We sell ready-built camera drones to pilots who fly far out over hills and coast, and who repair their own craft in the field. They need a 7-inch FPV quadcopter: four rotors, a live nose camera, and room on top for an action camera. Flight time matters more to them than racing speed. They crash, so one bent arm must come off with a hex key, without soldering and without disturbing the other three.

It flies outdoors in dry weather from -10 to 40 °C. We sell it for about 550 dollars, so parts and labour should stay near 350.

Pilots keep spares, so these interfaces are fixed:
- motors on four M3 screws on a 19 mm circle
- control boards on a 30.5 mm square
- a 19 mm wide FPV camera with M2 side screws
- an XT60 power plug and a seven-way JST-XH balance plug

| Target | Value |
|---|---|
| Yearly volume | 2,000 |
| Take-off mass without payload | 1,130 g |
| Payload | 0.2 kg |
| Supply | 21.6 V nominal |
| Flight time | 24 min at 200 W |
| Power in hover, no payload | 200 W at most |
| Steady thrust | at least 3 times the weight, no payload |
| Peak thrust that the frame bears | 25 N at each motor |
| Rise of a motor at that thrust | 2 mm at most |
| View clear of propellers, in plan | 60° each side of the nose |
| Camera tilt, set by hand | 0 to 30° up |
| Size with propellers and antennas | 530 x 410 x 140 mm |
| Battery transport | UN 38.3 |

## Design

**1. What flight asks of the craft**

- Energy: 200 W for 0.4 h is 80 Wh. With a fifth kept in reserve, the pack must hold 100 Wh.
- Frame: 25 N upward at any motor, or at all four together.
- Crash: an arm may bend, but it must be cheap and quick to change.

**2. Keeping the propellers out of the picture**

A square layout is the obvious choice. With 178 mm discs, its motors would stand about 187 mm apart. A lens 37 mm ahead of the front axles would then see a disc from 49° off the nose, which fails the 60°.

I spread the front motors to x = ±148 mm and set the rear ones at ±126 mm, 186 mm behind. The discs now begin 68° off the nose. Neighbouring motors are √(22² + 186²) = 187 mm apart, so their discs clear by 9 mm. The price is a craft about 110 mm wider than the square one.

**3. A frame that comes apart at one arm**

A frame cut in one piece has fewer screws, but one bent arm scraps it all. I use four separate arms, clamped between a 3 mm bottom plate and a 3 mm clamp plate. Each arm has two M3 screws at the root and four at the motor, all turned by a 2 mm key. A flat brace on each side, 8 x 4.5 mm, ties the front motor to the rear one, so a sideways knock does not hang on two root screws alone.

The rear arm settles the thickness. It is 11 mm wide and free for about 132 mm:
- At 6 mm thick, I = 11 x 6³/12 = 198 mm⁴, and 25 N lifts the motor by 25 x 132³/(3 x 69,000 x 198) = 1.4 mm.
- At 5 mm thick it would lift 2.4 mm, which fails.
- At the outer root hole the stress is 25 x 138/(10.8 x 6²/6) = 53 MPa.

The front arm is 9 mm wide. It would lift 1.0 mm in aluminium, and lifts 1.0 x 69/55 = 1.3 mm in carbon of 55 GPa, which section 4 chooses for it.

**4. Aluminium or carbon**

Carbon laminate of these outlines would take more than 80 g off a frame that weighs about 265 g in aluminium. Its sheet costs several times as much, and it wears cutters and needs dust control. For the rear arms and the two plates that clamp the arms, the cost aim decides for 6061-T6, anodised black. A rear arm of it rises 1.4 mm of the 2 mm allowed, and 53 MPa is far below its 275 MPa yield.

The mass target calls the other pieces to carbon. The front arms, braces and top plate would weigh 128 g in aluminium, and weigh 128 x 1.6/2.7 = 76 g in carbon, 52 g less. The front arms are cut along the fibres. The top plate's edges are rubbed smooth, so that they do not chafe the straps.

To win mass back, the bottom and clamp plates are pocketed 2 mm deep from below, the top plate has windows, and each arm has a 12 mm eye under the motor.

**5. The pack, and where it sits**

Six cells in series give 21.6 V. One string of 3 Ah cells holds 65 Wh, which is too little. Six parallel pairs hold 130 Wh in 12 x 46.6 = 559 g of cells. Pouch cells give more current, but they weigh more for the same energy, and endurance comes first here.

The pack is 139 mm long and lies on a 3 mm rubber pad on the top plate, held by two straps. The centre of mass falls at about y = 75, so the front rotors carry (186 - 75)/186 = 60% in hover. With 0.2 kg on the nose the pilot slides the pack 15 mm back, and the front share becomes 63%.

Fish paper sleeves each can and covers the links. Hot melt beds the wires at the front. There is no protection board, because a cut-off in flight drops the craft, and no fuse yet. But a lead crushed in a crash can short the pack and start a fire, so the plus lead needs a slow fuse inside the pack, one that carries full-throttle bursts and blows only on a short.

**6. Thrust, torque and current**

- The craft weighs about 12.5 N, or 3.13 N a rotor. Ideal hover power is 4 x 3.13^1.5/√(2 x 1.225 x 0.0249) = 90 W, so 200 W allows an overall efficiency of 45%.
- The cells give 60 A steadily, for an estimated 44 N of thrust.
- A 1300 KV motor gives 7.3 mN m an ampere: 0.14 N m at 19 A and 0.3 N m at 42 A.
- The propeller needs about 0.25 N m at 21,500 rpm and 19 N. At its steady 0.14 N m the motor thus gives 19 x 0.14/0.25 = 10.6 N. The front two carry 60%, so all four together hold 2 x 10.6/0.6 = 35 N steadily, less than the pack allows.
- Unloaded speed is 1300 x 21.6 = 28,000 rpm, so no gearing is needed.

**7. An outrunner that carries the propeller directly**

The stator is 28 x 8 mm. Two 6 x 12 x 4 bearings sit in the base's column with their centres 9 mm apart. Thrust pulls the shaft up. A screw and washer pass it to the lower bearing, which bears on a land in the column. An O-ring preloads the upper bearing.

The bell is a 7075 cap on a mild steel ring, since the ring must carry the magnets' flux. Fourteen teeth under the cap space the magnets. The air gap is 0.25 mm.

**8. Boards, camera and aerials**

Four separate speed controllers on the arms would mean four power runs. One four-in-one board lies under the flight controller instead, on rubber grommets. The stack screws end 4 mm below the top plate.

Three leads run along each arm in a braided sleeve with one tie. Signal leads have plugs at both ends. The camera and receiver plugs have four ways and the transmitter's has five, so its 9 V lead does not fit the other two.

The camera pivots between two soft brackets that its screws squeeze. Two whips stand at the tail for video, and two dipoles serve the receiver.

**9. Making 2,000 a year**

- Plates, arms and braces: routed from aluminium or carbon sheet in one set-up, with no tooling. The carbon has its own cutters and dust extraction. One front arm, one rear arm and one brace each serve both sides.
- Standoffs and motor parts: turned. The base and bell cap are then milled.
- Propellers: moulded in polycarbonate, one mould for each hand.
- Camera brackets, tail mount and dipole clips: moulded in TPU.
- Shaft washers and cell links: stamped, in brass and copper. The single jumper is laser-cut, since one a pack pays for no die.
- Pad, insulators and covers: die-cut.
- Both control boards: etched, then populated by machine.
- Bought: cells, wound stators, magnets, bearings, camera, radios, antennas, plugs, straps and screws.

**10. Order of assembly**

1. Build and balance the bells, then close the motors.
2. Press the nuts into the clamp plate and fit the stack screws.
3. Screw each brace, its two arms and their motors together on a jig.
4. Clamp both sides between the plates and fit the standoffs.
5. Fit the speed controller, solder the leads and tie the sleeves.
6. Fit the flight controller, radios, camera and antennas.
7. Test without propellers.
8. Fit the top plate, pad and pack, then the propellers.

To change an arm, cut one tie and remove six screws. The motor stays on its leads and the arm slides out.

**11. Check against the brief**

The model still has the twelve cells and no fuse. How the six new cells are linked, wired and strapped, where their pack sits, and which fuse fits inside it have still to be worked out.

| Target | Verdict |
|---|---|
| 2,000 a year | not shown yet: it is about 8 craft a working day, which suits the processes chosen, but the routing and assembly hours are still to be worked out |
| 1,130 g | missed: about 1,275 g, from 1,240 g of pieces and some 35 g of wires. Six 5 Ah 21700 cells in one string must replace the twelve: 108 Wh and 559 - 6 x 70 = 139 g less, but full throttle must be capped lower. That makes 1,136 g before the fuse and the parts on the boards, so a little more must still come off, to be confirmed by weighing |
| 0.2 kg payload | met in lift, with the pack moved back and the XT60 lead led out at the frame's side: each front motor then lifts 0.63 x 14.5/2 = 4.6 N of its steady 10.6 N. The action camera has 45 mm from the front screws to the pack; its fit beside the pack's leads is to be tried |
| 21.6 V | met, 6 x 3.6 V |
| 24 min at 200 W | to be tested with the six new cells, warm and cold: their nominal 86 Wh usable gives 26 min, only 8% over. Cells near -10 °C usually lose more than that, so the pack must take off warm |
| 200 W in hover | to be tested |
| Thrust 3 times weight | missed by estimate: 35/12.5 = 2.8, held back by the front motors' steady torque; more in short bursts. At 1,130 g it becomes 35/11.1 = 3.2, too close to rest on an estimate: it must be measured, with new cells that give about 45 A steadily (60 x (35/44)^1.5 = 43 A) |
| 25 N at each motor | met in the arms: 53 MPa of 275 MPa at the rear, and 25 x 116/64.8 = 45 MPa in front, where carbon bears several hundred; the plates are to be tested |
| Rise of 2 mm | arms alone 1.3 mm in front and 1.4 mm at the rear; the plates' share is to be tested |
| 60° clear of propellers | met, 68° |
| Tilt 0 to 30° | met, -30 to 35° |
| Size | met, 474 x 364 x 125 mm |
| Arm changed alone | not quite: one key turns all six screws and nothing is soldered, but one cable tie must be cut, which a key can't do. A tie that opens by hand must replace it |
| Fixed interfaces | met: motors on four M3 on 19 mm, boards on 30.5 mm, 19 mm camera with M2 screws, XT60 and seven-way JST-XH plugs |
| Dry, -10 to 40 °C | to be tested |
| UN 38.3 | to be tested on the final pack, with its new cells and fuse; without the fuse the short-circuit test would be the hard one |
| Cost | not costed, nor are the new cells, the fuse and the carbon pieces; aluminium sheet for the rest, shared left and right parts and untooled plates serve it |

Trade-offs that I accept, all but the plug's overload:
- Aluminium costs mass, and a rear arm bends for good from about 130 N at the motor. A carbon front arm cracks instead of bending.
- At 60 km/h, flight time with the six new cells is more likely 15 to 18 minutes.
- Full throttle on a fresh pack of the twelve cells draws about 122 A through a 60 A plug, so the flight controller is set to ease it back to 60 A after a burst. This one stays open: how long a burst the plug bears must be worked out from its heating, and the controller set to that.
- The front half of the side dipole reaches past the lens and may show low at one side of a wide picture.
- The motor screw heads clear the ground by only 0.85 mm.

design.py (build123d, millimetres) builds the pieces and their assembly, and ends with product, the parts list, where each made piece names the folder of its shop programs. Its other words: bodies: what moves as one, the first standing still; joins: how the copies of a body hold; joints: a tree, each at 0 in the pose drawn; holds_by: the pair that keeps a setting, or hand, or load; cables: drawn only; order: each copy with the way it comes from, and how far; show: about six seconds of the product at work; in_place: wound, tied or threaded where it sits; yearly: how many are made in a year; spec: the ratings, loads, sizes and flows of such a product; drives: what moves each axis; tools: tool points with their payload; balances: it walks, flies, swims or balances. Part 1 of 2:

FILE: design.py
"""7-inch long-range FPV quadcopter: dead-cat plate frame, four 2808 outrunners, 6S2P pack. The nose points to -y."""

import math

from build123d import *


# ---- Rotor layout
FRONT_X, REAR_X, ROW = 148, 126, 186
FRONT_SWEEP, REAR_SWEEP = -4, 45  # heading of the right arms, from root to motor
MOTOR_PCD = 19  # 28xx motor mount: four M3 on a 19 mm circle
M3_CLEAR, M2_CLEAR, NUT_HOLE = 3.2, 2.2, 4.2  # NUT_HOLE: shank of an M3 press nut

FOOT_H, BRACE_T, ARM_T, PLATE_T, TOP_T = 2.5, 4.5, 6, 3, 2
ARM_Z = FOOT_H + BRACE_T
MOTOR_Z = ARM_Z + ARM_T
BOTTOM_Z, DECK_Z = ARM_Z - PLATE_T, MOTOR_Z + PLATE_T
LONG_POST, POST_D, POST_THREAD, POST_DRILL = 30, 5, 7.5, 9.5
TOP_Z = ARM_Z + LONG_POST
SHORT_POST = TOP_Z - DECK_Z
FRONT_W, REAR_W, ARM_TIP, ARM_CHAMFER, LOBE_R, ROOT_R, MOTOR_EYE = 9, 11, 25.5, 0.7, 4.2, 7, 12
FRONT_SCREWS, REAR_SCREWS = (116, 133.5), (138, 155)  # outer and inner screw, from the motor
FRONT_FLARE, REAR_FLARE = 86, 110  # where the shank starts to widen
BRACE_W = 8
POST_X, NOSE_Y, TAIL_Y, EAR_R = 15.25, -32, 134, 4.8
STACK_Y, STACK_PITCH, MINI_PITCH = 47, 30.5, 20  # 30.5 and 20 mm board patterns
VTX_Y, RECEIVER_Y, CAPACITOR_Y = 109, 86, 7
POCKET_FLOOR, POCKET_RIM, POCKET_RIB, POCKET_R = 1, 1.5, 2, 2.5  # lightening pockets under the bottom and clamp plates
M3_LAND, M2_LAND, ROOT_LAND = 4.2, 3, 6  # radii that the pockets leave at full thickness, under screw heads and over the arms' roots
BESIDE_RIB = POCKET_RIB / 2 + POCKET_R
BOTTOM_WAIST, BOTTOM_TAIL = (34, 29, -12), (8.5, TAIL_Y + 15.5, 4)  # two curves of the bottom plate's edge that its pockets follow
PAD_T = 3  # keeps the pack 1.35 over the screw heads

# ---- Motor, heights from its mounting face
BASE_T, BASE_LOBE_R, SEAT_D, COLUMN_D, LAND_D = 4, 3.2, 16, 14, 10
BEARING_BORE, BEARING_D, BEARING_W, INNER_RING_D, BALL_PCD, BALL_D = 6, 12, 4, 8, 9, 1.6  # MR126ZZ
STATOR_Z, STATOR_H, STATOR_D, SLOTS = 7.5, 8, 28, 12
COLUMN_TOP = STATOR_Z + STATOR_H
BEARING_ZS = (2.5, COLUMN_TOP - BEARING_W)
POLES, MAGNET_H, MAGNET_W, AIR_GAP = 14, 8.5, 5.3, 0.25
TOOTH_H, MAGNET_SLOT = 1.5, MAGNET_W + 0.1  # teeth under the cap space the magnets
SERRATIONS, SERRATION_DEPTH = 18, 0.4  # they bite into the hub
BELL_D, YOKE_BORE, YOKE_Z, YOKE_TOP = 34.4, 32, 6.5, 17.5
SPIGOT_Z, SPIGOT_BORE, CAP_CEILING, RIM_Z, RIM_CHAMFER, CONE_TOP, BOSS_D, PROP_SEAT = 15.75, 29.5, 18, 19.5, 0.8, 22, 11.5, 25
SPOKE_PAIRS, SPOKE_W, SPOKE_SLOT, SLOT_FROM, WINDOW_TO, WINDOW_R, NOTCH_Z = 5, 1.3, 2.8, 7, 14.5, 1.6, 18.6
COLLAR_Z, COLLAR_D, SEAT_TOP, SHAFT_TOP, THREAD_FROM = 16.3, 8, 24.5, 39, 30.5
SHAFT_THREAD, SHAFT_DRILL, TIP_HOLE = 7, 9, 3
PRESS, GLUE, SLIP = 0.03, 0.04, 0.01  # on diameter
BEARING_SEAT = BEARING_D - 0.012
WASHER_T, WASHER_D = 0.5, 8

# ---- Propeller 7 x 4.5
PROP_R, HUB_D, HUB_H, HUB_BORE, TRAILING_EDGE = 89, 13.5, 7, 5.1, 0.3  # M5 motor shaft
BLADE = [  # radius, leading edge y and z, trailing edge y and z, thickness, camber
    (0, 4.8, 3.9, -4.8, 3.9, 4.4, 0), (7, 5.5, 5.4, -5.4, 3.4, 4.4, 0.1), (14, 7, 7.5, -6.2, 2.2, 3.6, 0.4), (22, 9.2, 9.3, -7.8, 1.4, 2.7, 0.8),
    (32, 10.3, 9.9, -8.6, 1.3, 2.2, 0.9), (45, 9.5, 9.4, -8.3, 2.2, 1.8, 0.8), (60, 7.7, 7.7, -7.3, 3.1, 1.5, 0.6),
    (75, 5.4, 6.3, -6.1, 3.5, 1.3, 0.45), (88, 3.2, 5.3, -5.3, 3.5, 1.2, 0.3), (100, 1.2, 4.4, -4.7, 3.4, 1.2, 0.2)]
LEAST_WALL = 1  # a thinner blade would not fill, so it thins below this only just before its trailing edge
BACK_STEPS = [0.08, 0.18, 0.32, 0.5, 0.7, 0.85, 0.97, 1]
SECTION_STEPS = [-step for step in reversed(BACK_STEPS)] + [0] + BACK_STEPS  # from the trailing edge along the face, round the nose (0) and along the back

# ---- Board stack
BOARD_T, BOARD_HOLE, GROMMET_LIP, PRESS_NUT_H = 1.6, 4, 1.9, 1.5  # the lips are 2.2 until the nuts squeeze them
GROMMET_H = BOARD_T + 2 * GROMMET_LIP
STACK_Z = DECK_Z + PRESS_NUT_H
ESC_Z = STACK_Z + GROMMET_LIP
FC_Z = ESC_Z + GROMMET_H
ESC_W, ESC_L, ESC_TAB_W, ESC_TAB_L, FC_W, BOARD_R = 43, 41, 24, 6, 38, 3.5
PHASE_X, PHASE_PITCH, BATTERY_PAD_X, BATTERY_PAD_Y, CAPACITOR_PAD_X, CAPACITOR_PAD_Y = 19.8, 4.1, 4, -23, 1.6, -24.8
PHASE_HOLE, BATTERY_HOLE, SPARE_HOLE = 1.5, 2.8, 0.7
SPARE_HOLES = [(side * (5.2 + 2 * n), -17.5) for side in (-1, 1) for n in range(4)]
SOCKET_H, SOCKET_L = 2.9, 4.3  # JST-SH, 1 mm pitch
SOCKETS = {  # ways, board, x, y of the mouth, way that it faces, side of the board
    "esc": (8, "esc", 0, 19.8, 90, -1), "stack": (8, "fc", 0, 18.3, 90, -1),
    "video": (5, "fc", -5, 18.3, 90, 1), "radio": (4, "fc", 5, 18.3, 90, 1), "camera": (4, "fc", 0, -18.3, -90, 1)}
COAX_SOCKET_D, COAX_SOCKET_H, COAX_TAIL = 2, 1.2, 2.5  # U.FL
VTX_COAX, RECEIVER_COAX = [(-4, 11, 5), (4, 11, 5)], [(0.5, 4.5, 4.5), (5.5, 4.5, 4.5)]
VTX_PORT = Pos(-4, -8, 7.5) * Rot(Z=90) * Rot(Y=-90)  # mouths of the units' own JST-SH sockets
RECEIVER_PORT = Pos(4.5, -3, 4.5) * Rot(Z=90) * Rot(Y=-90)
CAMERA_PORT = Pos(0, -SOCKET_H / 2, -8) * Rot(Z=90) * Rot(Y=90)

# ---- Camera and soft mounts
CAMERA_W, CAMERA_Y, CAMERA_TILT, CAMERA_LEAST, CAMERA_MOST = 19, -22.5, 28, -30, 35  # 19 mm micro camera; its lens meets a plate at each end
CAMERA_Z = ARM_Z + LONG_POST / 2
SOFT_GRIP = 0.2  # TPU on what it holds, on diameter
RING_D, RING_BORE, RING_H, CHEEK_T = 8.5, POST_D - SOFT_GRIP, 5.5, 2.5
MOUNT_H, DIPOLE_D = 12, 4.5
CLIP_REACH, CLIP_UNDER, CLIP_OVER = 8.5, 12, 2  # its ring's place and ends, from the dipole's axis
CRADLE_R, CRADLE_WALL, CRADLE_ENDS, CRADLE_STEM, CRADLE_TIES = 4, 1, (-18.5, 9), -7.2, (-15.3, 6)  # along the dipole, from the standoff
TIE_W, TIE_T = 2.5, 1
WHIP_D, WHIP_L, WHIP_SPREAD, WHIP_LEAN, WHIP_FOOT = 3.2, 133, 25.5, 21.5, (3.5, 11.5, 6)  # its foot in the tail mount
WHIP_SEAT, WHIP_HOLE, WHIP_DRILL = 10, 3, 14  # the hole runs through at full size, and passes a U.FL plug

# ---- Pack, 6S2P
CELL_D, CELL_L, CELL_SHOULDER = 18.6, 65, 63.8  # IEC 18650, at its largest diameter
PITCH = CELL_D + 0.4  # each cell has a fish-paper sleeve
LINK_T, LINK_W, TAB_W, TAB_L, TAB_BEND, LINK_EYES = 0.3, 8, 7, 8, 0.3, 5
LEAD_D, TAP_D, LEAD_OFFSET, LINK_WAIST = 3.4, 1.3, 6.3, 4.3  # 14 and 24 AWG; a lead lies in the valley between two cells, so far from their axes
TAB_OFFSET, LEAD_X = LEAD_OFFSET + LEAD_D / 2, PITCH + LEAD_OFFSET
PACK_Y, WRAP_T, LIP_T, CARD_T, WIRE_ROOM = -1.5, 0.6, 0.4, 0.5, 3.6
PACK_R = PITCH / 2 + WRAP_T
PACK_Z = TOP_Z + TOP_T + PAD_T + PACK_R + PITCH / 2
SEAL_FROM = LIP_T + CARD_T
SEAL_TO, ROOM_Y = SEAL_FROM + WIRE_ROOM, SEAL_FROM + WIRE_ROOM / 2
FRONT_CELLS = SEAL_TO + CARD_T + LINK_T
FRONT_END = FRONT_CELLS + CELL_L
REAR_CELLS = FRONT_END + 2 * (LINK_T + CARD_T)
REAR_END = REAR_CELLS + CELL_L
PACK_L = REAR_END + LINK_T + 2 * CARD_T + LIP_T
STRAP_W, STRAP_T, STRAP_YS, TOP_HALF = 18, 2, (35.5, 105), 18.75
BUCKLE_PITCH, BUCKLE_WIRE, FRONT_BUCKLE_X, REAR_BUCKLE_Z = 7, 2, 13, 1
SLEEVE_D, SLEEVE_BORE, SLEEVE_FROM, TIE_AT = 6.2, 5.4, BELL_D / 2 + 2, (66, 84, 104, 108)  # from each motor

UP = (Align.CENTER, Align.CENTER, Align.MIN)
DOWN = (Align.CENTER, Align.CENTER, Align.MAX)


def polar(radius, angle, about=(0, 0)):
    return about[0] + radius * math.cos(math.radians(angle)), about[1] + radius * math.sin(math.radians(angle))


def both_sides(*points):
    return [(side * x, y) for x, y in points for side in (-1, 1)]


def square(pitch, y=0):
    return both_sides((pitch / 2, y - pitch / 2), (pitch / 2, y + pitch / 2))


FRONT_OUTER, FRONT_INNER = (polar(-s, FRONT_SWEEP, (FRONT_X, 0)) for s in FRONT_SCREWS)
REAR_OUTER, REAR_INNER = (polar(-s, REAR_SWEEP, (REAR_X, ROW)) for s in REAR_SCREWS)
LONG_POSTS = both_sides((POST_X, NOSE_Y), (POST_X, TAIL_Y))
SHORT_POSTS = both_sides(FRONT_INNER, REAR_INNER)
ARM_NUTS = both_sides(FRONT_OUTER, REAR_OUTER)
STACK_HOLES = square(STACK_PITCH, STACK_Y)
MOTOR_HOLES = [polar(MOTOR_PCD / 2, 45 + 90 * k) for k in range(4)]


def outline(circles):
    """The face inside a belt that runs anticlockwise round circles (x, y, radius); a negative radius is a hollow."""
    normals, edges = [], []
    for (x0, y0, r0), (x1, y1, r1) in zip(circles, circles[1:] + circles[:1]):
        normals.append(math.degrees(math.atan2(y1 - y0, x1 - x0) - math.acos((r0 - r1) / math.hypot(x1 - x0, y1 - y0))))
    for k, (x, y, r) in enumerate(circles):
        come, go, (*centre, next_r) = normals[k - 1], normals[k], circles[(k + 1) % len(circles)]
        turn = (go - come) % 360 if r > 0 else -((come - go) % 360)
        edges.append(Edge.make_three_point_arc(*(polar(r, come + turn * f, (x, y)) for f in (0, 0.5, 1))))
        edges.append(Edge.make_line(polar(r, go, (x, y)), polar(next_r, go, centre)))
    return Face(Wire(edges))


def symmetric(right):
    """An outline from its right half, listed from front to rear."""
    return outline(right + [(-x, y, r) for x, y, r in reversed(right) if x])


def lobed(lobe_r, waist, turn=45):
    """Four lobes round the motor screws, with hollows between them."""
    return outline([c for k in range(4) for c in ((*polar(MOTOR_PCD / 2, turn + 90 * k), lobe_r), (*polar(waist + 6, turn + 45 + 90 * k), -6))])


def turned(*points):
    """A half section (radius, z) in the XZ plane."""
    return Face(Wire.make_polygon([(r, 0, z) for r, z in points]))


def point_depth(d):
    """Length of a 118 degree drill's point."""
    return d / 2 / math.tan(math.radians(59))


# ================================================================ Frame

def arm(width, screws, flare):
    """The motor stands on the origin; the root lies toward -x."""
    lobe, half = MOTOR_HOLES[0][0], width / 2
    edge = [(ARM_TIP - 3, 1.8, 3), (15.5, 16.3, -8), (lobe, lobe, LOBE_R), (0, 15.5, -6), (-lobe, lobe, LOBE_R),
            (-28, half + 25, -25), (-flare, half + 60, -60), (-screws[0], 0.2, ROOT_R - 0.2)]
    with BuildPart() as part:
        extrude(outline(edge + [(-screws[1], 0, ROOT_R - 0.5)] + [(x, -y, r) for x, y, r in reversed(edge)]), ARM_T)
        chamfer(part.faces().sort_by(Axis.Z)[-1].edges(), ARM_CHAMFER)
        extrude(outline([(ARM_TIP - 5.8, 0, 1.1), (12, 3.7, 1.1), (12, -3.7, 1.1)]), ARM_T, mode=Mode.SUBTRACT)  # window in the guard
        with Locations(*MOTOR_HOLES, *[(-s, 0) for s in screws]):
            Hole(M3_CLEAR / 2)
        Hole(MOTOR_EYE / 2)  # clears the shaft screw and lightens the tip
    return part.part


def make_front_arm():
    return arm(FRONT_W, FRONT_SCREWS, FRONT_FLARE)


def make_rear_arm():
    return arm(REAR_W, REAR_SCREWS, REAR_FLARE)


def make_side_brace():
    """The right brace, with the front motor on its origin; turned over, it is the left one."""
    ends = [Pos(0, 0) * Rot(Z=FRONT_SWEEP), Pos(REAR_X - FRONT_X, ROW) * Rot(Z=REAR_SWEEP)]
    run = ends[1].position
    with BuildPart() as part:
        with BuildSketch() as plan:
            for end in ends:
                add(end * lobed(LOBE_R, 9.3))
            with Locations(run / 2):
                Rectangle(run.length, BRACE_W, rotation=math.degrees(math.atan2(run.Y, run.X)))
            flanks = plan.edges().sort_by(SortBy.LENGTH)[-2:]
            fillet([v for e in flanks for v in e.vertices()], 2)
        extrude(amount=BRACE_T)
        with Locations(*ends), Locations(*MOTOR_HOLES):
            Hole(M3_CLEAR / 2)
    return part.part


def diamond(y, width, length, r=1.5):
    return symmetric([(0, y - length / 2 + r, r), (width / 2 - r, y, r), (0, y + length / 2 - r, r)])


def inside_rim(x, y, r):
    return x, y, r - POCKET_RIM


def corners(*points):
    return [(x, y, POCKET_R) for x, y in points]


def bottom_pockets():
    """One each side of a rib under the stack, and one under the tail, the transmitter and the camera"""
    with BuildSketch() as plan:
        add(outline([*corners((BESIDE_RIB, 8.5), (8, 8.5)), (*FRONT_INNER, -M3_LAND), *corners((24.5, 15.5)), inside_rim(*BOTTOM_WAIST),
                     *corners((18, 69)), (*REAR_INNER, -M3_LAND), *corners((24, 93.5), (BESIDE_RIB, 93.5))]))
        mirror(about=Plane.YZ)
        add(symmetric([*corners((14, 124.5), (14.5, 127)), (POST_X, TAIL_Y, -M3_LAND), *corners((12.5, 141)), inside_rim(*BOTTOM_TAIL)]))
        with Locations((0, VTX_Y)):
            RectangleRounded(31, MINI_PITCH - 2 * M2_LAND, POCKET_R)
        with Locations((0, -10.5)):
            RectangleRounded(33, 29, POCKET_R)
    return plan.sketch


def make_bottom_plate():
    edge = [(0, NOSE_Y - 2, 6), (9.5, NOSE_Y - 11.2, -6), (POST_X, NOSE_Y, EAR_R), (25, -3.5, -7), (*FRONT_OUTER, ROOT_R - 2),
            BOTTOM_WAIST, (34, 66, -12), (*REAR_OUTER, ROOT_R + 0.5), (32, 113, -15), (POST_X, TAIL_Y, EAR_R), BOTTOM_TAIL]
    with BuildPart() as part:
        extrude(symmetric(edge), PLATE_T)
        extrude(bottom_pockets(), PLATE_T - POCKET_FLOOR, mode=Mode.SUBTRACT)
        for window in (diamond(NOSE_Y + 2, 14, 6.5, 1.2), diamond(-11, 18, 18), diamond(VTX_Y, 16, 20)):
            extrude(window, PLATE_T, mode=Mode.SUBTRACT)
        with Locations(*LONG_POSTS, *SHORT_POSTS, *ARM_NUTS):
            Hole(M3_CLEAR / 2)
        with Locations(*STACK_HOLES):
            Hole(3)  # for the driver
        with Locations(*square(MINI_PITCH, VTX_Y)):
            Hole(M2_CLEAR / 2)
    return part.part


def clamp_pocket():
    """One between the arms' roots; the rails beside it take the twist, and keep their full thickness"""
    spare_lands = [(x, y, -M3_CLEAR) for x, y in square(MINI_PITCH, STACK_Y) if x > 0]
    with BuildSketch() as plan:
        add(symmetric([*corners((6, 2), (6.5, 24)), *spare_lands, *corners((7.5, 70)), (*REAR_INNER, -ROOT_LAND), *corners((18.5, 90.5))]))
    return plan.sketch


def make_clamp_plate():
    """It takes the twist between the front and rear arms, so it has no window."""
    edge = [(*FRONT_OUTER, ROOT_R - 0.8), (33, 28, -12), (33, 67, -12), (*REAR_OUTER, ROOT_R - 0.8), (17, 100.5, -6), (7, RECEIVER_Y + 6, 3)]
    with BuildPart() as part:
        extrude(symmetric([(6, 1, 3), (14, -5, -6)] + edge), PLATE_T)
        extrude(clamp_pocket(), PLATE_T - POCKET_FLOOR, mode=Mode.SUBTRACT)
        with Locations(*ARM_NUTS, *STACK_HOLES):
            Hole(NUT_HOLE / 2)
        with Locations(*SHORT_POSTS, *square(MINI_PITCH, STACK_Y)):
            Hole(M3_CLEAR / 2)
    return part.part


def make_top_plate():
    def waist(y):
        return TOP_HALF + 10, y, -10

    edge = [(0, NOSE_Y + 3, -5), (POST_X, NOSE_Y, EAR_R), waist(-23), waist(-1), (*FRONT_INNER, 6.2), waist(18),
            waist(66), (*REAR_INNER, EAR_R), waist(87), waist(126), (POST_X, TAIL_Y, EAR_R), (0, TAIL_Y + 22, -20)]
    with BuildPart() as part:
        extrude(symmetric(edge), TOP_T)
        with BuildSketch():
            with Locations((0, 45), (0, 105)):
                RectangleRounded(26, 48, 5)  # under the pack
            with Locations((0, -3)):
                RectangleRounded(26, 15, 4)  # way for the power lead
            with Locations(*both_sides((10, -18))):
                SlotOverall(10.5, 3, rotation=90)  # for an action camera's strap
        extrude(amount=TOP_T, mode=Mode.SUBTRACT)
        with Locations(*LONG_POSTS, *SHORT_POSTS):
            Hole(M3_CLEAR / 2)
    return part.part


def standoff(length):
    end = [(0, POST_DRILL + point_depth(2.5)), (1.25, POST_DRILL), (1.25, POST_THREAD), (1.5, POST_THREAD), (1.5, 0), (POST_D / 2 - 0.2, 0), (POST_D / 2, 0.2)]
    with BuildPart() as part:
        revolve(turned(*end, *[(r, length - z) for r, z in reversed(end)]), Axis.Z)
    return part.part


def make_long_standoff():
    return standoff(LONG_POST)


def make_short_standoff():
    return standoff(SHORT_POST)


def make_battery_pad():
    """The notches clear two screw heads."""
    with BuildPart() as part:
        with BuildSketch() as plan:
            with Locations((0, 71)):
                RectangleRounded(35, 110, 4)
            with Locations(*both_sides(REAR_INNER)):
                Circle(4.5, mode=Mode.SUBTRACT)
            fillet(plan.vertices().filter_by(lambda v: abs(v.Y - REAR_INNER[1]) < 6), 1.5)
        extrude(amount=PAD_T)
    return part.part


# ================================================================ Motor

def make_motor_base():
    low, high, seat, land = BEARING_ZS[0] + BEARING_W, BEARING_ZS[1], BEARING_SEAT / 2, LAND_D / 2
    with BuildPart() as part:
        extrude(lobed(BASE_LOBE_R, 8.4), BASE_T)
        Cylinder(SEAT_D / 2, STATOR_Z, align=UP)
        Cylinder(COLUMN_D / 2, COLUMN_TOP, align=UP)
        chamfer(part.faces().sort_by(Axis.Z)[-1].edges(), 0.3)
        revolve(turned((0, 0), (seat + 0.3, 0), (seat, 0.3), (seat, low), (land, low), (land, high), (seat, high),
                       (seat, COLUMN_TOP - 0.3), (seat + 0.3, COLUMN_TOP), (0, COLUMN_TOP)), Axis.Z, mode=Mode.SUBTRACT)
        with Locations(*MOTOR_HOLES):
            Cylinder(1.5, BASE_T, align=UP, mode=Mode.SUBTRACT)  # M3
    return part.part


def cap_window():
    """The window between two pairs of spokes, about the x axis."""
    half = 180 / SPOKE_PAIRS
    apex = ((SPOKE_SLOT / 2 + SPOKE_W) / math.sin(math.radians(half)), 0)
    with BuildSketch() as window:
        Polygon(apex, polar(20, -half, apex), polar(20, half, apex), align=None)
        Circle(WINDOW_TO, mode=Mode.INTERSECT)
        fillet(window.vertices().filter_by(lambda v: abs(v.Y) > 1 or v.X < WINDOW_TO / 2), WINDOW_R)
    return window.sketch


def make_bell_cap():
    rim, spigot, boss, bore = BELL_D / 2, (YOKE_BORE + PRESS) / 2, BOSS_D / 2, BEARING_BORE / 2
    window, tips = cap_window(), SPIGOT_Z - TOOTH_H
    with BuildPart() as part:
        revolve(turned((bore + 0.3, CAP_CEILING), (SPIGOT_BORE / 2, CAP_CEILING), (SPIGOT_BORE / 2, tips), (spigot - 0.3, tips), (spigot, tips + 0.3),
                       (spigot, YOKE_TOP), (rim, YOKE_TOP), (rim, RIM_Z - RIM_CHAMFER), (rim - RIM_CHAMFER, RIM_Z), (SPIGOT_BORE / 2, RIM_Z), (boss, CONE_TOP),
                       (boss, PROP_SEAT - 0.3), (boss - 0.3, PROP_SEAT), (bore, PROP_SEAT), (bore, CAP_CEILING + 0.3)), Axis.Z)
        with BuildSketch(Plane.XY.offset(SPIGOT_Z)):
            with PolarLocations(0, SPOKE_PAIRS, 180 / SPOKE_PAIRS):
                add(window)
            with PolarLocations((SLOT_FROM + WINDOW_TO) / 2, SPOKE_PAIRS):
                SlotOverall(WINDOW_TO - SLOT_FROM, SPOKE_SLOT)
        extrude(amount=PROP_SEAT, mode=Mode.SUBTRACT)
        with Locations((0, 0, NOTCH_Z)), PolarLocations(rim - 1, SPOKE_PAIRS):
            Box(6, SPOKE_SLOT, 3, align=UP, mode=Mode.SUBTRACT)
        with Locations((0, 0, SPIGOT_Z)), PolarLocations(SPIGOT_BORE / 2, POLES):
            Box(4, MAGNET_SLOT, TOOTH_H, align=DOWN, mode=Mode.SUBTRACT)
        for k in range(SERRATIONS // 2):
            with BuildSketch(Plane.YZ.rotated((0, 0, k * 360 / SERRATIONS))), Locations((0, PROP_SEAT - SERRATION_DEPTH)):
                Polygon((0, 0), (1, 1), (-1, 1), align=None)
            extrude(amount=BOSS_D, both=True, mode=Mode.SUBTRACT)
    return part.part


def make_rotor_yoke():
    bore, rim = YOKE_BORE / 2, BELL_D / 2
    with BuildPart() as part:
        revolve(turned((bore, YOKE_Z), (rim - 0.3, YOKE_Z), (rim, YOKE_Z + 0.3), (rim, YOKE_TOP), (bore + 0.3, YOKE_TOP), (bore, YOKE_TOP - 0.3)), Axis.Z)
    return part.part


def make_motor_shaft():
    """The collar squeezes the preload ring by a fifth."""
    foot, journal, seat = BEARING_ZS[0], (BEARING_BORE - SLIP) / 2, (BEARING_BORE + PRESS) / 2
    with BuildPart() as part:
        revolve(turned((0, foot + SHAFT_DRILL + point_depth(2.5)), (1.25, foot + SHAFT_DRILL), (1.25, foot + SHAFT_THREAD), (1.5, foot + SHAFT_THREAD),
                       (1.5, foot), (journal - 0.3, foot), (journal, foot + 0.3), (journal, COLLAR_Z),
                       (COLLAR_D / 2, COLLAR_Z), (COLLAR_D / 2, CAP_CEILING), (seat, CAP_CEILING), (seat, SEAT_TOP - 0.5), (2.5, SEAT_TOP),
                       (2.5, SHAFT_TOP - 0.5), (2, SHAFT_TOP), (1, SHAFT_TOP), (1, SHAFT_TOP - TIP_HOLE), (0, SHAFT_TOP - TIP_HOLE - point_depth(2))), Axis.Z)
    return part.part


def make_shaft_washer():
    """Takes the thrust from the shaft screw to the lower inner ring"""
    with BuildPart() as part:
        Cylinder(WASHER_D / 2, WASHER_T, align=UP)
        Hole(M3_CLEAR / 2)
    return part.part


def make_inner_ring():
    """With its row of balls, drawn as one bead"""
    with BuildPart() as part:
        Cylinder(INNER_RING_D / 2, BEARING_W, align=UP)
        with Locations((0, 0, BEARING_W / 2)):
            Torus(BALL_PCD / 2, BALL_D / 2)
        Hole(BEARING_BORE / 2)
    return part.part


def make_outer_ring():
    """With both shields."""
    with BuildPart() as part:
        Cylinder(BEARING_D / 2, BEARING_W, align=UP)
        Hole(INNER_RING_D / 2 + 0.15)
        with Locations((0, 0, BEARING_W / 2)):
            Torus(BALL_PCD / 2, BALL_D / 2 + 0.03, mode=Mode.SUBTRACT)
    return part.part


def make_magnet():
    with BuildPart() as part:
        with BuildSketch(Plane.XY.offset(SPIGOT_Z)):
            Circle((YOKE_BORE - GLUE) / 2)
            Circle(STATOR_D / 2 + AIR_GAP, mode=Mode.SUBTRACT)
            Rectangle(YOKE_BORE, MAGNET_W, align=(Align.MIN, Align.CENTER), mode=Mode.INTERSECT)
        extrude(amount=-MAGNET_H)
    return part.part


def stator_teeth():
    with BuildSketch() as plan:
        Circle(STATOR_D / 2)
        Circle(STATOR_D / 2 - 0.9, mode=Mode.SUBTRACT)
        with PolarLocations(STATOR_D / 2, SLOTS, 180 / SLOTS):
            Rectangle(3, 1.6, mode=Mode.SUBTRACT)
        with PolarLocations(10.7, SLOTS):
            Rectangle(5.6, 1.8)
        Circle(8.5)
        Circle((COLUMN_D + GLUE) / 2, mode=Mode.SUBTRACT)
    return plan.sketch


def make_stator_core():
    """Forty laminations of 0.2 mm, drawn as one stack"""
    with BuildPart() as part:
        extrude(Pos(Z=STATOR_Z) * stator_teeth(), STATOR_H)
    return part.part


def make_stator_winding():
    middle = STATOR_Z + STATOR_H / 2
    with BuildPart() as part:
        for k in range(SLOTS):
            with BuildSketch(Plane(origin=(*polar(8.8, k * 360 / SLOTS), middle), x_dir=(0, 0, 1), z_dir=(*polar(1, k * 360 / SLOTS), 0))):
                RectangleRounded(STATOR_H + 3.6, 4.5, 2)
                Rectangle(STATOR_H, 1.8, mode=Mode.SUBTRACT)
            extrude(amount=4)
        revolve(turned((9.2, 5.2), (10.4, 5.2), (10.4, 6.4), (9.2, 6.4)), Axis.Z)  # the phase links under the coils
    return part.part


# ================================================================ Propeller

def blade_point(row, step, hand):
    """A point round one blade section. It lies at step squared of the chord; the nose is round, and the section is thickest at a third."""
    radius, lead_y, lead_z, trail_y, trail_z, thickness, camber = row
    t = step ** 2
    wall = TRAILING_EDGE if t == 1 else LEAST_WALL + (thickness - LEAST_WALL) * 2.6 * abs(step) * (1 - t)
    half = wall / 2 * math.tanh(7 * step)
    return Vector(radius, hand * (lead_y + (trail_y - lead_y) * t), lead_z + (trail_z - lead_z) * t + 4 * camber * t * (1 - t) + half)


def blade_section(row, hand):
    points = [blade_point(row, step, hand) for step in SECTION_STEPS]
    return Face(Wire([Edge.make_spline(points, parameters=SECTION_STEPS), Edge.make_line(points[-1], points[0])]))


def propeller(hand):
    """hand 1 turns anticlockwise, seen from above."""
    hub, bore, tip = HUB_D / 2, HUB_BORE / 2, PROP_R - 2
    with BuildPart() as blade:
        loft([blade_section(row, hand) for row in BLADE])
        trim = [(5, -14, 2), (60, -14, 2), (tip, -hand - 2.5, 2), (tip, -hand + 2.5, 2), (60, 14, 2), (5, 14, 2)]
        extrude(outline(trim), 20, both=True, mode=Mode.INTERSECT)
    with BuildPart() as part:
        revolve(turned((0, 0), (hub - 0.4, 0), (hub - 0.1, 0.3), (hub, HUB_H / 2), (hub - 0.1, HUB_H - 0.3), (hub - 0.4, HUB_H), (0, HUB_H)), Axis.Z)
        with PolarLocations(0, 2):
            add(blade.part)
        revolve(turned((0, 0), (bore + 0.3, 0), (bore, 0.3), (bore, HUB_H), (0, HUB_H)), Axis.Z, mode=Mode.SUBTRACT)
    return part.part


def make_propeller_ccw():
    return propeller(1)


def make_propeller_cw():
    return propeller(-1)


# ================================================================ Boards

def make_speed_controller():
    with BuildPart() as part:
        with BuildSketch() as plan:
            RectangleRounded(ESC_W, ESC_L, BOARD_R)
            with Locations((0, -ESC_L / 2)):
                Rectangle(ESC_TAB_W, 2 * ESC_TAB_L)
            fillet(plan.vertices().filter_by(lambda v: abs(v.X) < ESC_TAB_W / 2 + 1), 1.5)
        extrude(amount=BOARD_T)
        with Locations(*square(STACK_PITCH)):
            Hole(BOARD_HOLE / 2)
        with GridLocations(2 * PHASE_X, PHASE_PITCH, 2, 6):
            Hole(PHASE_HOLE / 2)
        with Locations(*both_sides((BATTERY_PAD_X, BATTERY_PAD_Y))):
            Hole(BATTERY_HOLE / 2)
    return part.part


def make_flight_controller():
    with BuildPart() as part:
        with BuildSketch():
            RectangleRounded(FC_W, FC_W, BOARD_R)
        extrude(amount=BOARD_T)
        with Locations(*square(STACK_PITCH)):
            Hole(BOARD_HOLE / 2)
        with Locations(*SPARE_HOLES):
            Hole(SPARE_HOLE / 2)
    return part.part


def make_grommet():
    neck, lip = BOARD_HOLE / 2, 2.9
    with BuildPart() as part:
        revolve(turned((1.5, 0), (lip - 0.4, 0), (lip, 0.4), (lip, GROMMET_LIP), (neck, GROMMET_LIP), (neck, GROMMET_H - GROMMET_LIP), (lip, GROMMET_H - GROMMET_LIP),
                       (lip, GROMMET_H - 0.4), (lip - 0.4, GROMMET_H), (1.5, GROMMET_H)), Axis.Z)
    return part.part


def socket_pocket(ways):
    """JST-SH; its mouth is on the origin and faces +x."""
    with BuildPart() as part, Locations((0, 0, SOCKET_H / 2)):
        Box(3, ways + 0.8, 1.9, align=(Align.MAX, Align.CENTER, Align.CENTER))
    return part.part


def signal_socket(ways):
    with BuildPart() as part:
        Box(SOCKET_L, ways + 2, SOCKET_H, align=(Align.MAX, Align.CENTER, Align.MIN))
        add(socket_pocket(ways), mode=Mode.SUBTRACT)
    return part.part


def signal_plug(ways):
    with BuildPart() as part, Locations((0, 0, SOCKET_H / 2)):
        Box(3, ways + 0.8 + PRESS, 1.9 + PRESS, align=(Align.MAX, Align.CENTER, Align.CENTER))
        Box(1.8, ways + 2, 2.6, align=(Align.MIN, Align.CENTER, Align.CENTER))
    return part.part


def make_coax_plug():
    """U.FL; its lead leaves toward +y."""
    with BuildPart() as part:
        Cylinder(COAX_SOCKET_D / 2 + 0.25, COAX_SOCKET_H + 0.5, align=UP)
        with Locations((0, 0, COAX_SOCKET_H)):
            Box(1.3, COAX_TAIL, 1, align=(Align.CENTER, Align.MIN, Align.CENTER))
        Cylinder((COAX_SOCKET_D - PRESS) / 2, COAX_SOCKET_H, align=UP, mode=Mode.SUBTRACT)
    return part.part


def make_capacitor():
    with BuildPart() as part:
        Cylinder(5, 20)
        fillet(part.edges().filter_by(GeomType.CIRCLE), 0.8)
        with Locations((0, 0, -7)):
            Torus(5.3, 0.7, mode=Mode.SUBTRACT)
    return part.part


def make_video_transmitter():
    with BuildPart() as part:
        with BuildSketch(Plane.XY.offset(2)):
            RectangleRounded(26, 26, 3)
        extrude(amount=8)
        with Locations((0, 0, 10)), GridLocations(3, 1, 6, 1):
            Box(1.6, 26, 2.5, align=DOWN, mode=Mode.SUBTRACT)
        with Locations(*square(MINI_PITCH)):
            Cylinder(2.3, 2, align=UP)
            Cylinder(1, 5.5, align=UP, mode=Mode.SUBTRACT)
        with Locations((-4.5, -10, 7.5)):
            Box(10, 8, 3, align=UP, mode=Mode.SUBTRACT)  # land for the signal plug
        add(VTX_PORT * socket_pocket(5), mode=Mode.SUBTRACT)
        with Locations((0, 11, 5)):
            Box(13.6, 5, 6, align=UP, mode=Mode.SUBTRACT)  # ledge for the antennas' plugs
        with Locations(*VTX_COAX):
            Cylinder(COAX_SOCKET_D / 2, COAX_SOCKET_H, align=UP)
    return part.part


def make_receiver():
    with BuildPart() as part:
        Box(18, 15, 4.5, align=UP)
        fillet(part.edges().filter_by(Axis.Y), 1.2)
        add(RECEIVER_PORT * socket_pocket(4), mode=Mode.SUBTRACT)
        with Locations(*RECEIVER_COAX):
            Cylinder(COAX_SOCKET_D / 2, COAX_SOCKET_H, align=UP)
    return part.part


def make_foam_tape():
    with BuildPart() as part:
        with BuildSketch():
            RectangleRounded(15, 14, 2)
        extrude(amount=1)
    return part.part


# ================================================================ Camera and antennas

def make_camera_body():
    """The pivot is the x axis; it looks along +z."""
    with BuildPart() as part:
        with BuildSketch(Plane.XY.offset(-8)):
            RectangleRounded(CAMERA_W, CAMERA_W, 2.5)
        extrude(amount=12)
        chamfer(part.faces().sort_by(Axis.Z)[-1].edges(), 1)
        with Locations((0, 0, 4)):
            Cylinder(7, 2, align=UP)
        for side in (Plane.YZ.offset(CAMERA_W / 2), Plane.ZY.offset(CAMERA_W / 2)):
            with Locations(side):
                Cylinder(1, 4.5, align=DOWN, mode=Mode.SUBTRACT)  # M2
        add(CAMERA_PORT * socket_pocket(4), mode=Mode.SUBTRACT)
    return part.part


def make_camera_lens():
    with BuildPart() as part:
        revolve(turned((0, 6), (9.2, 6), (10, 7), (10, 12.6), (9.2, 13.5), (8, 13.5), (8, 14.6), (7.6, 15), (7, 15), (7, 15.6), (6.6, 16), (5.8, 16), (5.8, 15), (0, 15)), Axis.Z)
        with BuildSketch():
            RegularPolygon(CAMERA_W / 2 - 0.1, 8, major_radius=False, rotation=22.5)
        extrude(amount=20, mode=Mode.INTERSECT)
    return part.part


def make_camera_glass():
    with BuildPart() as part:
        with BuildSketch(Plane.XZ):
            with BuildLine():
                Polyline((5.8, 15.6), (5.8, 15), (0, 15), (0, 16.8))
                TangentArc((0, 16.8), (5.8, 15.6), tangent=(1, 0))
            make_face()
        revolve(axis=Axis.Z)
    return part.part


def bracket_cheek():
    half = LONG_POST / 2
    return outline([(0.5, 0.5 - half, 0.5), (4.5, 1 - half, 1), (CAMERA_Y - NOSE_Y, 0, 4.5), (4.5, half - 1, 1), (0.5, half - 0.5, 0.5)])


def make_camera_bracket():
    """The right one, about the middle of its standoff; upside down, it is the left one."""
    cheek, pivot, half = CAMERA_W / 2 - POST_X, CAMERA_Y - NOSE_Y, LONG_POST / 2
    with BuildPart() as part:
        with BuildSketch(Plane.YZ.offset(cheek)):
            add(bracket_cheek())
            with Locations((pivot, 0)):
                Circle(M2_CLEAR / 2, mode=Mode.SUBTRACT)
        extrude(amount=CHEEK_T)
        with Locations((0, 0, half - RING_H / 2), (0, 0, RING_H / 2 - half)):
            Cylinder(RING_D / 2, RING_H)
            Box(-cheek, RING_D / 2, RING_H, align=(Align.MAX, Align.MIN, Align.CENTER))
        Cylinder(RING_BORE / 2, LONG_POST, mode=Mode.SUBTRACT)
    return part.part


def whip_seat(side):
    """The foot of a whip in the tail mount; z runs along the whip."""
    x, y, z = WHIP_FOOT
    return Pos(side * x, y, z) * Rot(X=-WHIP_LEAN) * Rot(Y=side * WHIP_SPREAD)


def tail_coring():
    """Under the tail mount: a tunnel for both coaxial leads, and two pockets that thin its corners."""
    with BuildPart() as part:
        with BuildSketch(), Locations((0, 7.5)):
            RectangleRounded(8, 9, 1.5)
        extrude(amount=4, taper=3)
        with Locations(*both_sides((8.3, 14.8))):
            Cone(2.2, 1.6, 8, align=UP)
    return part.part


def tail_moulding():
    """The tail mount before its two seats are drilled."""
    with BuildPart() as part:
        extrude(symmetric([(7, 4.3, -3.5), (POST_X, 0, RING_D / 2), (16, 9.3, -4), (8.5, 15.5, 3.8), (0, 19.5, -4)]), MOUNT_H + 4, taper=1)
        with BuildSketch(Plane.YZ):
            Polygon((-6, MOUNT_H), (6, MOUNT_H), (10, MOUNT_H + 4), (-6, MOUNT_H + 4), align=None)
        extrude(amount=25, both=True, mode=Mode.SUBTRACT)
        add(tail_coring(), mode=Mode.SUBTRACT)
        with Locations((0, 12, 9)):
            Cone(1.5, 2, 8, align=UP, mode=Mode.SUBTRACT)
        with Locations(whip_seat(-1), whip_seat(1)):
            with Locations((0, 0, WHIP_SEAT)):
                Cylinder(8, 6, align=UP, mode=Mode.SUBTRACT)  # a face square to each whip
        with Locations(*both_sides((POST_X, 0))):
            Hole(RING_BORE / 2)
    return part.part


def make_tail_mount():
    """The slanted seats are drilled into the tunnel after moulding"""
    seat, end = WHIP_HOLE / 2, WHIP_SEAT - WHIP_DRILL
    bore = turned((0, end - point_depth(WHIP_HOLE)), (seat, end), (seat, WHIP_SEAT + 1), (0, WHIP_SEAT + 1))
    with BuildPart() as part:
        add(tail_moulding())
        for side in (-1, 1):
            revolve(whip_seat(side) * bore, Axis.Z.located(whip_seat(side)), mode=Mode.SUBTRACT)
    return part.part


def make_dipole_clip():
    """A ring for a standoff, and a cradle along y at z = 0. Two ties hold the dipole's hub in it, one each side of the notch for its stem."""
    ring, seat, (start, end) = RING_D / 2, (DIPOLE_D - SOFT_GRIP) / 2, CRADLE_ENDS
    with BuildPart() as part:
        revolve(turned((0, -CLIP_UNDER), (ring - 0.2, -CLIP_UNDER), (ring, 0), (ring - 0.05, CLIP_OVER), (0, CLIP_OVER)), Axis.Z)
        with Locations((CLIP_REACH / 2, 0, CRADLE_WALL)):
            Box(CLIP_REACH, 6, CRADLE_WALL + 2.5, align=DOWN)
        for y, length, radius in ((start, end - start, CRADLE_R), (start, 1.4, CRADLE_R + 0.5), (end - 1.4, 1.4, CRADLE_R + 0.5)):  # a rim at each end keeps the ties on
            with BuildSketch(Plane.XZ.offset(-y)), Locations((CLIP_REACH, 0)):
                Circle(radius)
                Rectangle(2 * radius, 2 * radius, align=(Align.CENTER, Align.MIN), mode=Mode.SUBTRACT)
                Rectangle(2 * radius, CRADLE_WALL, align=(Align.CENTER, Align.MIN))
            extrude(amount=-length)
        for across, length in ((Plane(origin=(CLIP_REACH, start, 0), x_dir=(-1, 0, 0), z_dir=(0, 1, 0)), end - start),
                               (Plane(origin=(CLIP_REACH, CRADLE_STEM, 0), x_dir=(0, -1, 0), z_dir=(-1, 0, 0)), CRADLE_R)):
            with BuildSketch(across):
                Circle(seat)
                Rectangle(2 * seat, CRADLE_WALL, align=(Align.CENTER, Align.MIN))
            extrude(amount=length, mode=Mode.SUBTRACT)
        Hole(RING_BORE / 2)
    return part.part


def make_whip_antenna():
    with BuildPart() as part:
        with Locations((0, 0, WHIP_L - 16)):
            Cylinder(2.2, 16, align=UP)
        fillet(part.faces().sort_by(Axis.Z)[-1].edges(), 1.8)
        Cylinder(WHIP_D / 2, WHIP_L - 2, align=UP)
        with Locations((0, 0, WHIP_SEAT)):
            Cylinder(2.2, 3, align=UP)  # ferrule that seats on the mount
    return part.part


def tube(points, d, bore=0, tangents=None):
    """A round section led along a spline."""
    with BuildPart() as part:
        with BuildLine() as path:
            Spline(*points, tangents=tangents)
        with BuildSketch(Plane(path.line @ 0, z_dir=path.line % 0)):
            Circle(d / 2)
            if bore:
                Circle(bore / 2, mode=Mode.SUBTRACT)
        sweep()
    return part.part


def dipole(hub_half, boot, stem, elements):
    """A T dipole: its hub lies along y and its stem along -x; each element runs out of a boot through points to its tip."""
    with BuildPart() as part:
        Cylinder(DIPOLE_D / 2, 2 * hub_half, rotation=(90, 0, 0))
        Cylinder(DIPOLE_D / 2 - 0.05, stem, align=UP, rotation=(0, -90, 0))
        for way, points in zip((-1, 1), elements):
            along = (Vector(points[-1]) - Vector(points[-2])).normalized()
            cap = Vector(points[-1]) - along * 13
            with Locations(Plane((0, way * hub_half, 0), z_dir=(0, way, 0))):
                Cone(2, 1.7, boot, align=UP)
            add(tube([(0, way * (hub_half + boot - 1), 0), *points[:-2], cap + along], 1.7, tangents=[(0, way, 0), along]))
            with Locations(Plane(cap, z_dir=along)):
                Cylinder(1.6, 11.6, align=UP)
                with Locations((0, 0, 11.4)):
                    Sphere(1.58)
    return part.part


def make_side_dipole():
    return dipole(20, 9, 9, ([(1.4, -75.6, -6), (1.6, -85.6, -7.5)], [(3.5, 39, 4), (11, 50.5, 19), (15, 58, 32), (17, 64.4, 41)]))


def make_cross_dipole():
    return dipole(14.5, 1, 12, ([(11.7, -65, 2), (10.5, -77, 2)], [(-4.5, 36, 1.5), (-13, 60, 2), (-17, 74, 2)]))

# ================================================================ Pack

def pack_section(radius, top_valley, y):
    """Across the six cells at y; the wrap sinks between them in arcs of the given radius."""
    cells = [(x * PITCH, -PITCH / 2) for x in (-1, 0, 1)] + [(x * PITCH, PITCH / 2) for x in (1, 0, -1)]
    spans = []
    for a, b in zip(cells, cells[1:] + cells[:1]):
        a, b = Vector(a), Vector(b)
        out, hollow = (b - a).normalized().cross(Vector(0, 0, 1)), top_valley if a.Y == b.Y else 150
        centre = (a + b) / 2 + out * math.sqrt((PACK_R + hollow) ** 2 - (PITCH / 2) ** 2)
        spans.append((a + (centre - a).normalized() * radius, centre - out * (PACK_R + hollow - radius), b + (centre - b).normalized() * radius))
    edges = []
    for cell, before, span in zip(cells, spans[-1:] + spans, spans):
        crown = Vector(cell) + ((before[2] + span[0]) / 2 - Vector(cell)).normalized() * radius
        edges += [Edge.make_three_point_arc(before[2], crown, span[0]), Edge.make_three_point_arc(*span)]
    return Plane.XZ.offset(-y) * Face(Wire(edges))


SUNK, FLAT = 14, 300  # the wrap's valleys at the pack's ends and along its middle
WRAP_INSIDE = PITCH / 2 - 0.02  # shrunk tight on the cells
NOSE_INSIDE = [(WRAP_INSIDE - 1.5, LIP_T), (WRAP_INSIDE - 1.2, SEAL_FROM), (WRAP_INSIDE, SEAL_TO)]  # it shrinks down over the seal

# The wires' ways out of the pack's front: plus from the right valley, minus from the channel beside it, the taps in a row on the left
TAP_PITCH, TAPS_X, CHANNEL = 1.4, -23.2, PITCH / 2
MINUS_X, TAB_TAP = PITCH - TAB_OFFSET - LINK_T - LEAD_D / 2, PITCH + TAB_OFFSET - TAP_D / 2
PLUS_WAY = [(LEAD_X, FRONT_CELLS + 3, 0), (LEAD_X, SEAL_TO, 0), (23.7, 0, -1.5), (23.2, -2, -2.6)]
MINUS_WAY = [(13, ROOM_Y, 0.3), (18.5, ROOM_Y, 1.3), (20.7, 1.9, 1.4), (21.5, 0, 1.4), (21.7, -2, 1.3)]
TOP_TAP_WAY = [(TAB_TAP, FRONT_CELLS + 3, 2.3), (TAB_TAP, SEAL_TO, 2.4), (25, 3, 3.6), *[(x, ROOM_Y, 3 * TAP_PITCH) for x in (22, 19, 15)]]


def make_pack_wrap():
    with BuildPart() as part:
        loft([pack_section(r, valley, y) for r, valley, y in ((PACK_R - 2, SUNK, 0), (PACK_R - 1.3, SUNK, SEAL_FROM), (PACK_R, SUNK, SEAL_TO), (PACK_R, FLAT, 15),
                                                              (PACK_R, FLAT, PACK_L - 12), (PACK_R, SUNK, PACK_L - 0.9), (PACK_R - WRAP_T, SUNK, PACK_L))], ruled=True)
        loft([pack_section(r, SUNK, y) for r, y in NOSE_INSIDE]
             + [pack_section(WRAP_INSIDE, valley, y) for valley, y in ((FLAT, 15), (FLAT, PACK_L - 12), (SUNK, PACK_L - 0.9), (SUNK, PACK_L - LIP_T))], ruled=True, mode=Mode.SUBTRACT)
        for y, half_width, half_height in ((0, 26, 13.5), (PACK_L, 16, 10)):  # the sleeve's open ends
            with BuildSketch(Plane.XZ.offset(-y)):
                Ellipse(half_width, half_height)
            extrude(amount=1, both=True, mode=Mode.SUBTRACT)
    return part.part


def cover_plan():
    with BuildSketch() as plan:
        RectangleRounded(53, 30.4, 8)
        with Locations(*both_sides((PITCH + 6, 0))):
            RectangleRounded(12, 10.6, 2, mode=Mode.SUBTRACT)
        fillet(plan.vertices().filter_by(lambda v: abs(v.Y) < 5.4 and abs(v.X) > 26), 1)
    return plan.sketch


def make_end_cover():
    """Glossy film under the wrap's lip. At the front the wires leave by its notches; at the rear the lip lies over them."""
    with BuildPart() as part:
        extrude(cover_plan(), CARD_T)
    return part.part


def make_end_seal():
    """A bead of hot melt round the wire room. It beds every wire, so it shuts the pack and takes the pull off the joints"""
    ribbon = 7 * TAP_PITCH
    with BuildPart() as part:
        loft([pack_section(r - 0.02, SUNK, y) for r, y in NOSE_INSIDE], ruled=True)
        extrude(Plane.XZ.offset(-SEAL_FROM) * cover_plan(), CARD_T, dir=(0, -1, 0), mode=Mode.SUBTRACT)
        with BuildSketch(Plane.XZ):
            RectangleRounded(34, 22, 4)
        extrude(amount=-SEAL_TO, mode=Mode.SUBTRACT)
        for way, d in ((PLUS_WAY, LEAD_D), (MINUS_WAY, LEAD_D), (TOP_TAP_WAY, TAP_D)):
            add(tube(way, d + 0.1), mode=Mode.SUBTRACT)
        with BuildSketch():
            with Locations((TAPS_X + 4.3, ROOM_Y)):
                Rectangle(10, TAP_PITCH)
            with Locations((TAPS_X, ROOM_Y)):
                Rectangle(TAP_PITCH, ROOM_Y, align=(Align.CENTER, Align.MAX))
        extrude(amount=ribbon / 2, both=True, mode=Mode.SUBTRACT)
        with Locations((TAPS_X - 0.6, ROOM_Y - 0.6, 0)):
            Cylinder(TAP_D, WIRE_ROOM, align=UP, rotation=(-90, 0, 0), mode=Mode.SUBTRACT)  # the middle tap, from the left valley
    return part.part


def insulator(notched=True, holes=()):
    """Fish paper over the cell ends; it stands 2 or more beyond the links that it parts. Holes: x, length, width"""
    half = 1.5 * PITCH - 0.5
    with BuildPart() as part:
        with BuildSketch() as plan:
            RectangleRounded(2 * half, 2 * PITCH - 4.4, 8)
            if notched:
                for side in (-1, 1):
                    add(outline([(side * LEAD_X, 0, LEAD_D / 2 + 0.2), (side * (LEAD_X + 8), 0, 7)]), mode=Mode.SUBTRACT)
                fillet(plan.vertices().filter_by(lambda v: abs(v.Y) < 6 and abs(v.X) > half - 0.1), 1)
            for x, length, width in holes:
                with Locations((x, 0)):
                    if length > width:
                        SlotOverall(length, width, mode=Mode.SUBTRACT)
                    else:
                        Circle(width / 2, mode=Mode.SUBTRACT)
        extrude(amount=CARD_T)
    return part.part


def make_end_insulator():
    return insulator(notched=False)


def make_middle_insulator():
    return insulator(holes=[(side * CHANNEL, 3, 3) for side in (-1, 1)])


def make_front_insulator():
    return insulator(holes=[(MINUS_X, 8, 8), (-CHANNEL - LINK_EYES / 2, LINK_EYES + 3, 3)])


def make_pole_ring():
    """Fish paper round a cell's plus pole: keeps the link off the can, which is minus"""
    with BuildPart() as part:
        Cylinder(CELL_D / 2 - 0.1, CARD_T, align=UP)
        Hole(4.5)
    return part.part


def make_cell_sleeve():
    """Fish paper round each can, which parts it from its neighbours and from the joints in the valleys"""
    with BuildPart() as part:
        Cylinder(PITCH / 2, CELL_SHOULDER + CARD_T, align=UP)
        Hole(CELL_D / 2 + 0.01)
    return part.part


def pair_link_plan(reach):
    """The pair link lying flat, with its tab out to x = reach; the waist on the other side clears a passing lead."""
    with BuildSketch() as plan:
        RectangleRounded(LINK_W, PITCH + LINK_W, 3)
        Rectangle(reach, TAB_W, align=(Align.MIN, Align.CENTER))
        with Locations((-LEAD_OFFSET, 0)):
            Circle(LINK_WAIST, mode=Mode.SUBTRACT)
        fillet(plan.vertices().filter_by(lambda v: 1 < abs(v.Y) < LINK_WAIST), 1)
    return plan.sketch


def make_pair_link():
    """Joins two cells in parallel. Its tab folds into the valley between them, and takes a lead, lapped and soldered, and a tap"""
    root = TAB_OFFSET - TAB_BEND
    with BuildPart() as part:
        with BuildSketch():
            add(pair_link_plan(root + TAB_L))
            with Locations((root, 0)):
                Rectangle(2 * TAB_L, 2 * TAB_W, align=(Align.MIN, Align.CENTER), mode=Mode.SUBTRACT)
        extrude(amount=LINK_T)
        revolve(part.faces().sort_by(Axis.X)[-1], Axis((root, 0, -TAB_BEND), (0, 1, 0)), 90)
        extrude(part.faces().sort_by(Axis.Z)[0], TAB_L - TAB_BEND)
        fillet(part.edges().filter_by(Axis.X).group_by(Axis.Z)[0], 1)
    return part.part


def make_bridge_link():
    """Joins two pairs in series with 6 mm2 of copper: 0.06 milliohm, 1.7 W at 168 A. A tap is soldered into one of its eyes"""
    half = (PITCH + LINK_W) / 2
    with BuildPart() as part:
        with BuildSketch() as plan:
            RectangleRounded(2 * half, 2 * half, 3)
            with Locations(*both_sides((CHANNEL + LEAD_OFFSET, 0))):
                Circle(LINK_WAIST, mode=Mode.SUBTRACT)
            fillet(plan.vertices().filter_by(lambda v: 1 < abs(v.Y) < LINK_WAIST), 1)
            Circle(3.5, mode=Mode.SUBTRACT)
            with Locations(*both_sides((LINK_EYES, 0))):
                Circle(0.45, mode=Mode.SUBTRACT)
        extrude(amount=LINK_T)
    return part.part


def make_jumper():
    """Joins the two blocks. It is soldered over two tabs from the pack's open side"""
    with BuildPart() as part:
        with BuildSketch():
            RectangleRounded(TAB_W, 2 * TAB_L, 1)
        extrude(amount=LINK_T)
    return part.part


def strap_line(lift):
    """What a strap encloses, round the pack and under the top plate, raised by lift."""
    plate = TOP_Z + 1 - PACK_Z
    return symmetric([(TOP_HALF - 0.55, plate, 1 + lift), (PITCH, -PITCH / 2, PACK_R + lift), (PITCH, PITCH / 2, PACK_R + lift)])


FRONT_BUCKLE = Pos(FRONT_BUCKLE_X, PITCH / 2 + PACK_R + 3)
REAR_BUCKLE = Pos(PITCH + PACK_R + 3, REAR_BUCKLE_Z) * Rot(Z=-90)


def strap(buckle, tail, tail_end):
    """One end is sewn round a bar of the buckle; the other folds back over the second bar and holds on itself."""
    with BuildPart() as part:
        with BuildSketch(mode=Mode.PRIVATE) as doubled:
            add(strap_line(tail))
            with Locations(buckle * Pos(BUCKLE_PITCH / 2, 10)):
                Rectangle(40, tail_end + 10, align=(Align.MIN, Align.MAX), mode=Mode.INTERSECT)
        with BuildSketch():
            add(strap_line(STRAP_T))
            add(doubled.sketch)
            with Locations(buckle * Pos(-BUCKLE_PITCH / 2 - 4.5, -0.5)):
                Rectangle(9, 3)
                with Locations((-1.5, 1.5)):
                    Circle(0.35, mode=Mode.SUBTRACT)  # the seam
            add(strap_line(0), mode=Mode.SUBTRACT)
            with Locations(buckle):
                Rectangle(BUCKLE_PITCH, 8, mode=Mode.SUBTRACT)
                with Locations(*both_sides((BUCKLE_PITCH / 2, 0))):
                    Circle(2.8)
                    Circle(BUCKLE_WIRE / 2, mode=Mode.SUBTRACT)
        extrude(amount=STRAP_W / 2, both=True)
    return part.part


def make_front_strap():
    return strap(FRONT_BUCKLE, 5.6, 34)


def make_rear_strap():
    return strap(REAR_BUCKLE, 4.4, 12)


def make_buckle():
    with BuildPart() as part:
        with BuildSketch(Plane.XZ, mode=Mode.PRIVATE) as loop:
            RectangleRounded(BUCKLE_PITCH, STRAP_W + 4, 1.9)
        path = loop.sketch.wire()
        with BuildSketch(Plane(path @ 0, z_dir=path % 0)):
            Circle(BUCKLE_WIRE / 2)
        sweep(path=path)
    return part.part


# ================================================================ Plugs, sleeves and ties

XT_PITCH, XT_BODY, XT_CAP = 7.2, 16, 7  # XT60


def xt_section(inset):
    """The square end (-x) is plus, the bevelled end minus."""
    w, h = 7.8 - inset, 4.1 - inset
    return outline([(0.5 - w, 0.5 - h, 0.5), (w - 3, 0.5 - h, 0.5), (w - 0.5, -1.2, 0.5), (w - 0.5, 1.2, 0.5), (w - 3, h - 0.5, 0.5), (0.5 - w, h - 0.5, 0.5)])


def make_xt60_male():
    """Its mouth is on the origin and faces +z."""
    with BuildPart() as part:
        extrude(xt_section(0), -XT_BODY)
        extrude(xt_section(0.8), -8, mode=Mode.SUBTRACT)
        with Locations((0, -3.3, 0)):
            Box(1.4, 0.8, 8, align=DOWN)  # key
        with Locations(*both_sides((XT_PITCH / 2, 0))):
            Hole(1.75)
    return part.part


def make_xt60_female():
    with BuildPart() as part:
        extrude(xt_section(0.9), -7.5)
        with Locations((0, 3.2, 0)):
            Box(1.6, 0.8, 7.5, align=DOWN, mode=Mode.SUBTRACT)  # keyway
        extrude(Pos(Z=-7.5) * xt_section(0), 7.5 - XT_BODY)
        with Locations(*both_sides((XT_PITCH / 2, 0))):
            Hole(2.2)
    return part.part


def make_xt60_pin():
    with BuildPart() as part:
        revolve(turned((0, -5), (0.9, -5), (0.9, -1), (1.4, -1), (1.75, -1.5), (1.75, -XT_BODY - 3), (0, -XT_BODY - 3)), Axis.Z)
    return part.part


def make_xt60_socket():
    with BuildPart() as part:
        revolve(turned((0, -8), (1.75, -8), (1.75, -0.6), (2, -0.3), (2.2, -0.3), (2.2, -XT_BODY - 3), (0, -XT_BODY - 3)), Axis.Z)
    return part.part


def make_xt60_cap():
    with BuildPart() as part:
        with BuildSketch(Plane.XY.offset(-XT_BODY)):
            RectangleRounded(15.6, 8.4, 3)
            SlotOverall(12, 5, mode=Mode.SUBTRACT)
        extrude(amount=-XT_CAP)
    return part.part


def make_balance_plug():
    """JST-XH, seven ways, in its grip clip; its face is on the origin and looks along +z."""
    with BuildPart() as part:
        Box(19, 4.2, 4, align=DOWN)
        with Locations((0, 0, -2.5)):
            Box(23, 7, 13.5, align=DOWN)
        fillet(part.edges().filter_by(Axis.Z).filter_by(lambda e: e.length > 10), 1.2)
        with Locations((0, 0, -9.5)), GridLocations(1, 22, 1, 2):
            Cylinder(8.3, 25, rotation=(0, 90, 0), mode=Mode.SUBTRACT)  # hollows for finger and thumb
        with GridLocations(2.5, 1, 7, 1):
            Box(1.1, 1.1, 3, align=DOWN, mode=Mode.SUBTRACT)
            with Locations((0, 2.1, -1)):
                Box(1.1, 1, 2, align=DOWN, mode=Mode.SUBTRACT)
    return part.part
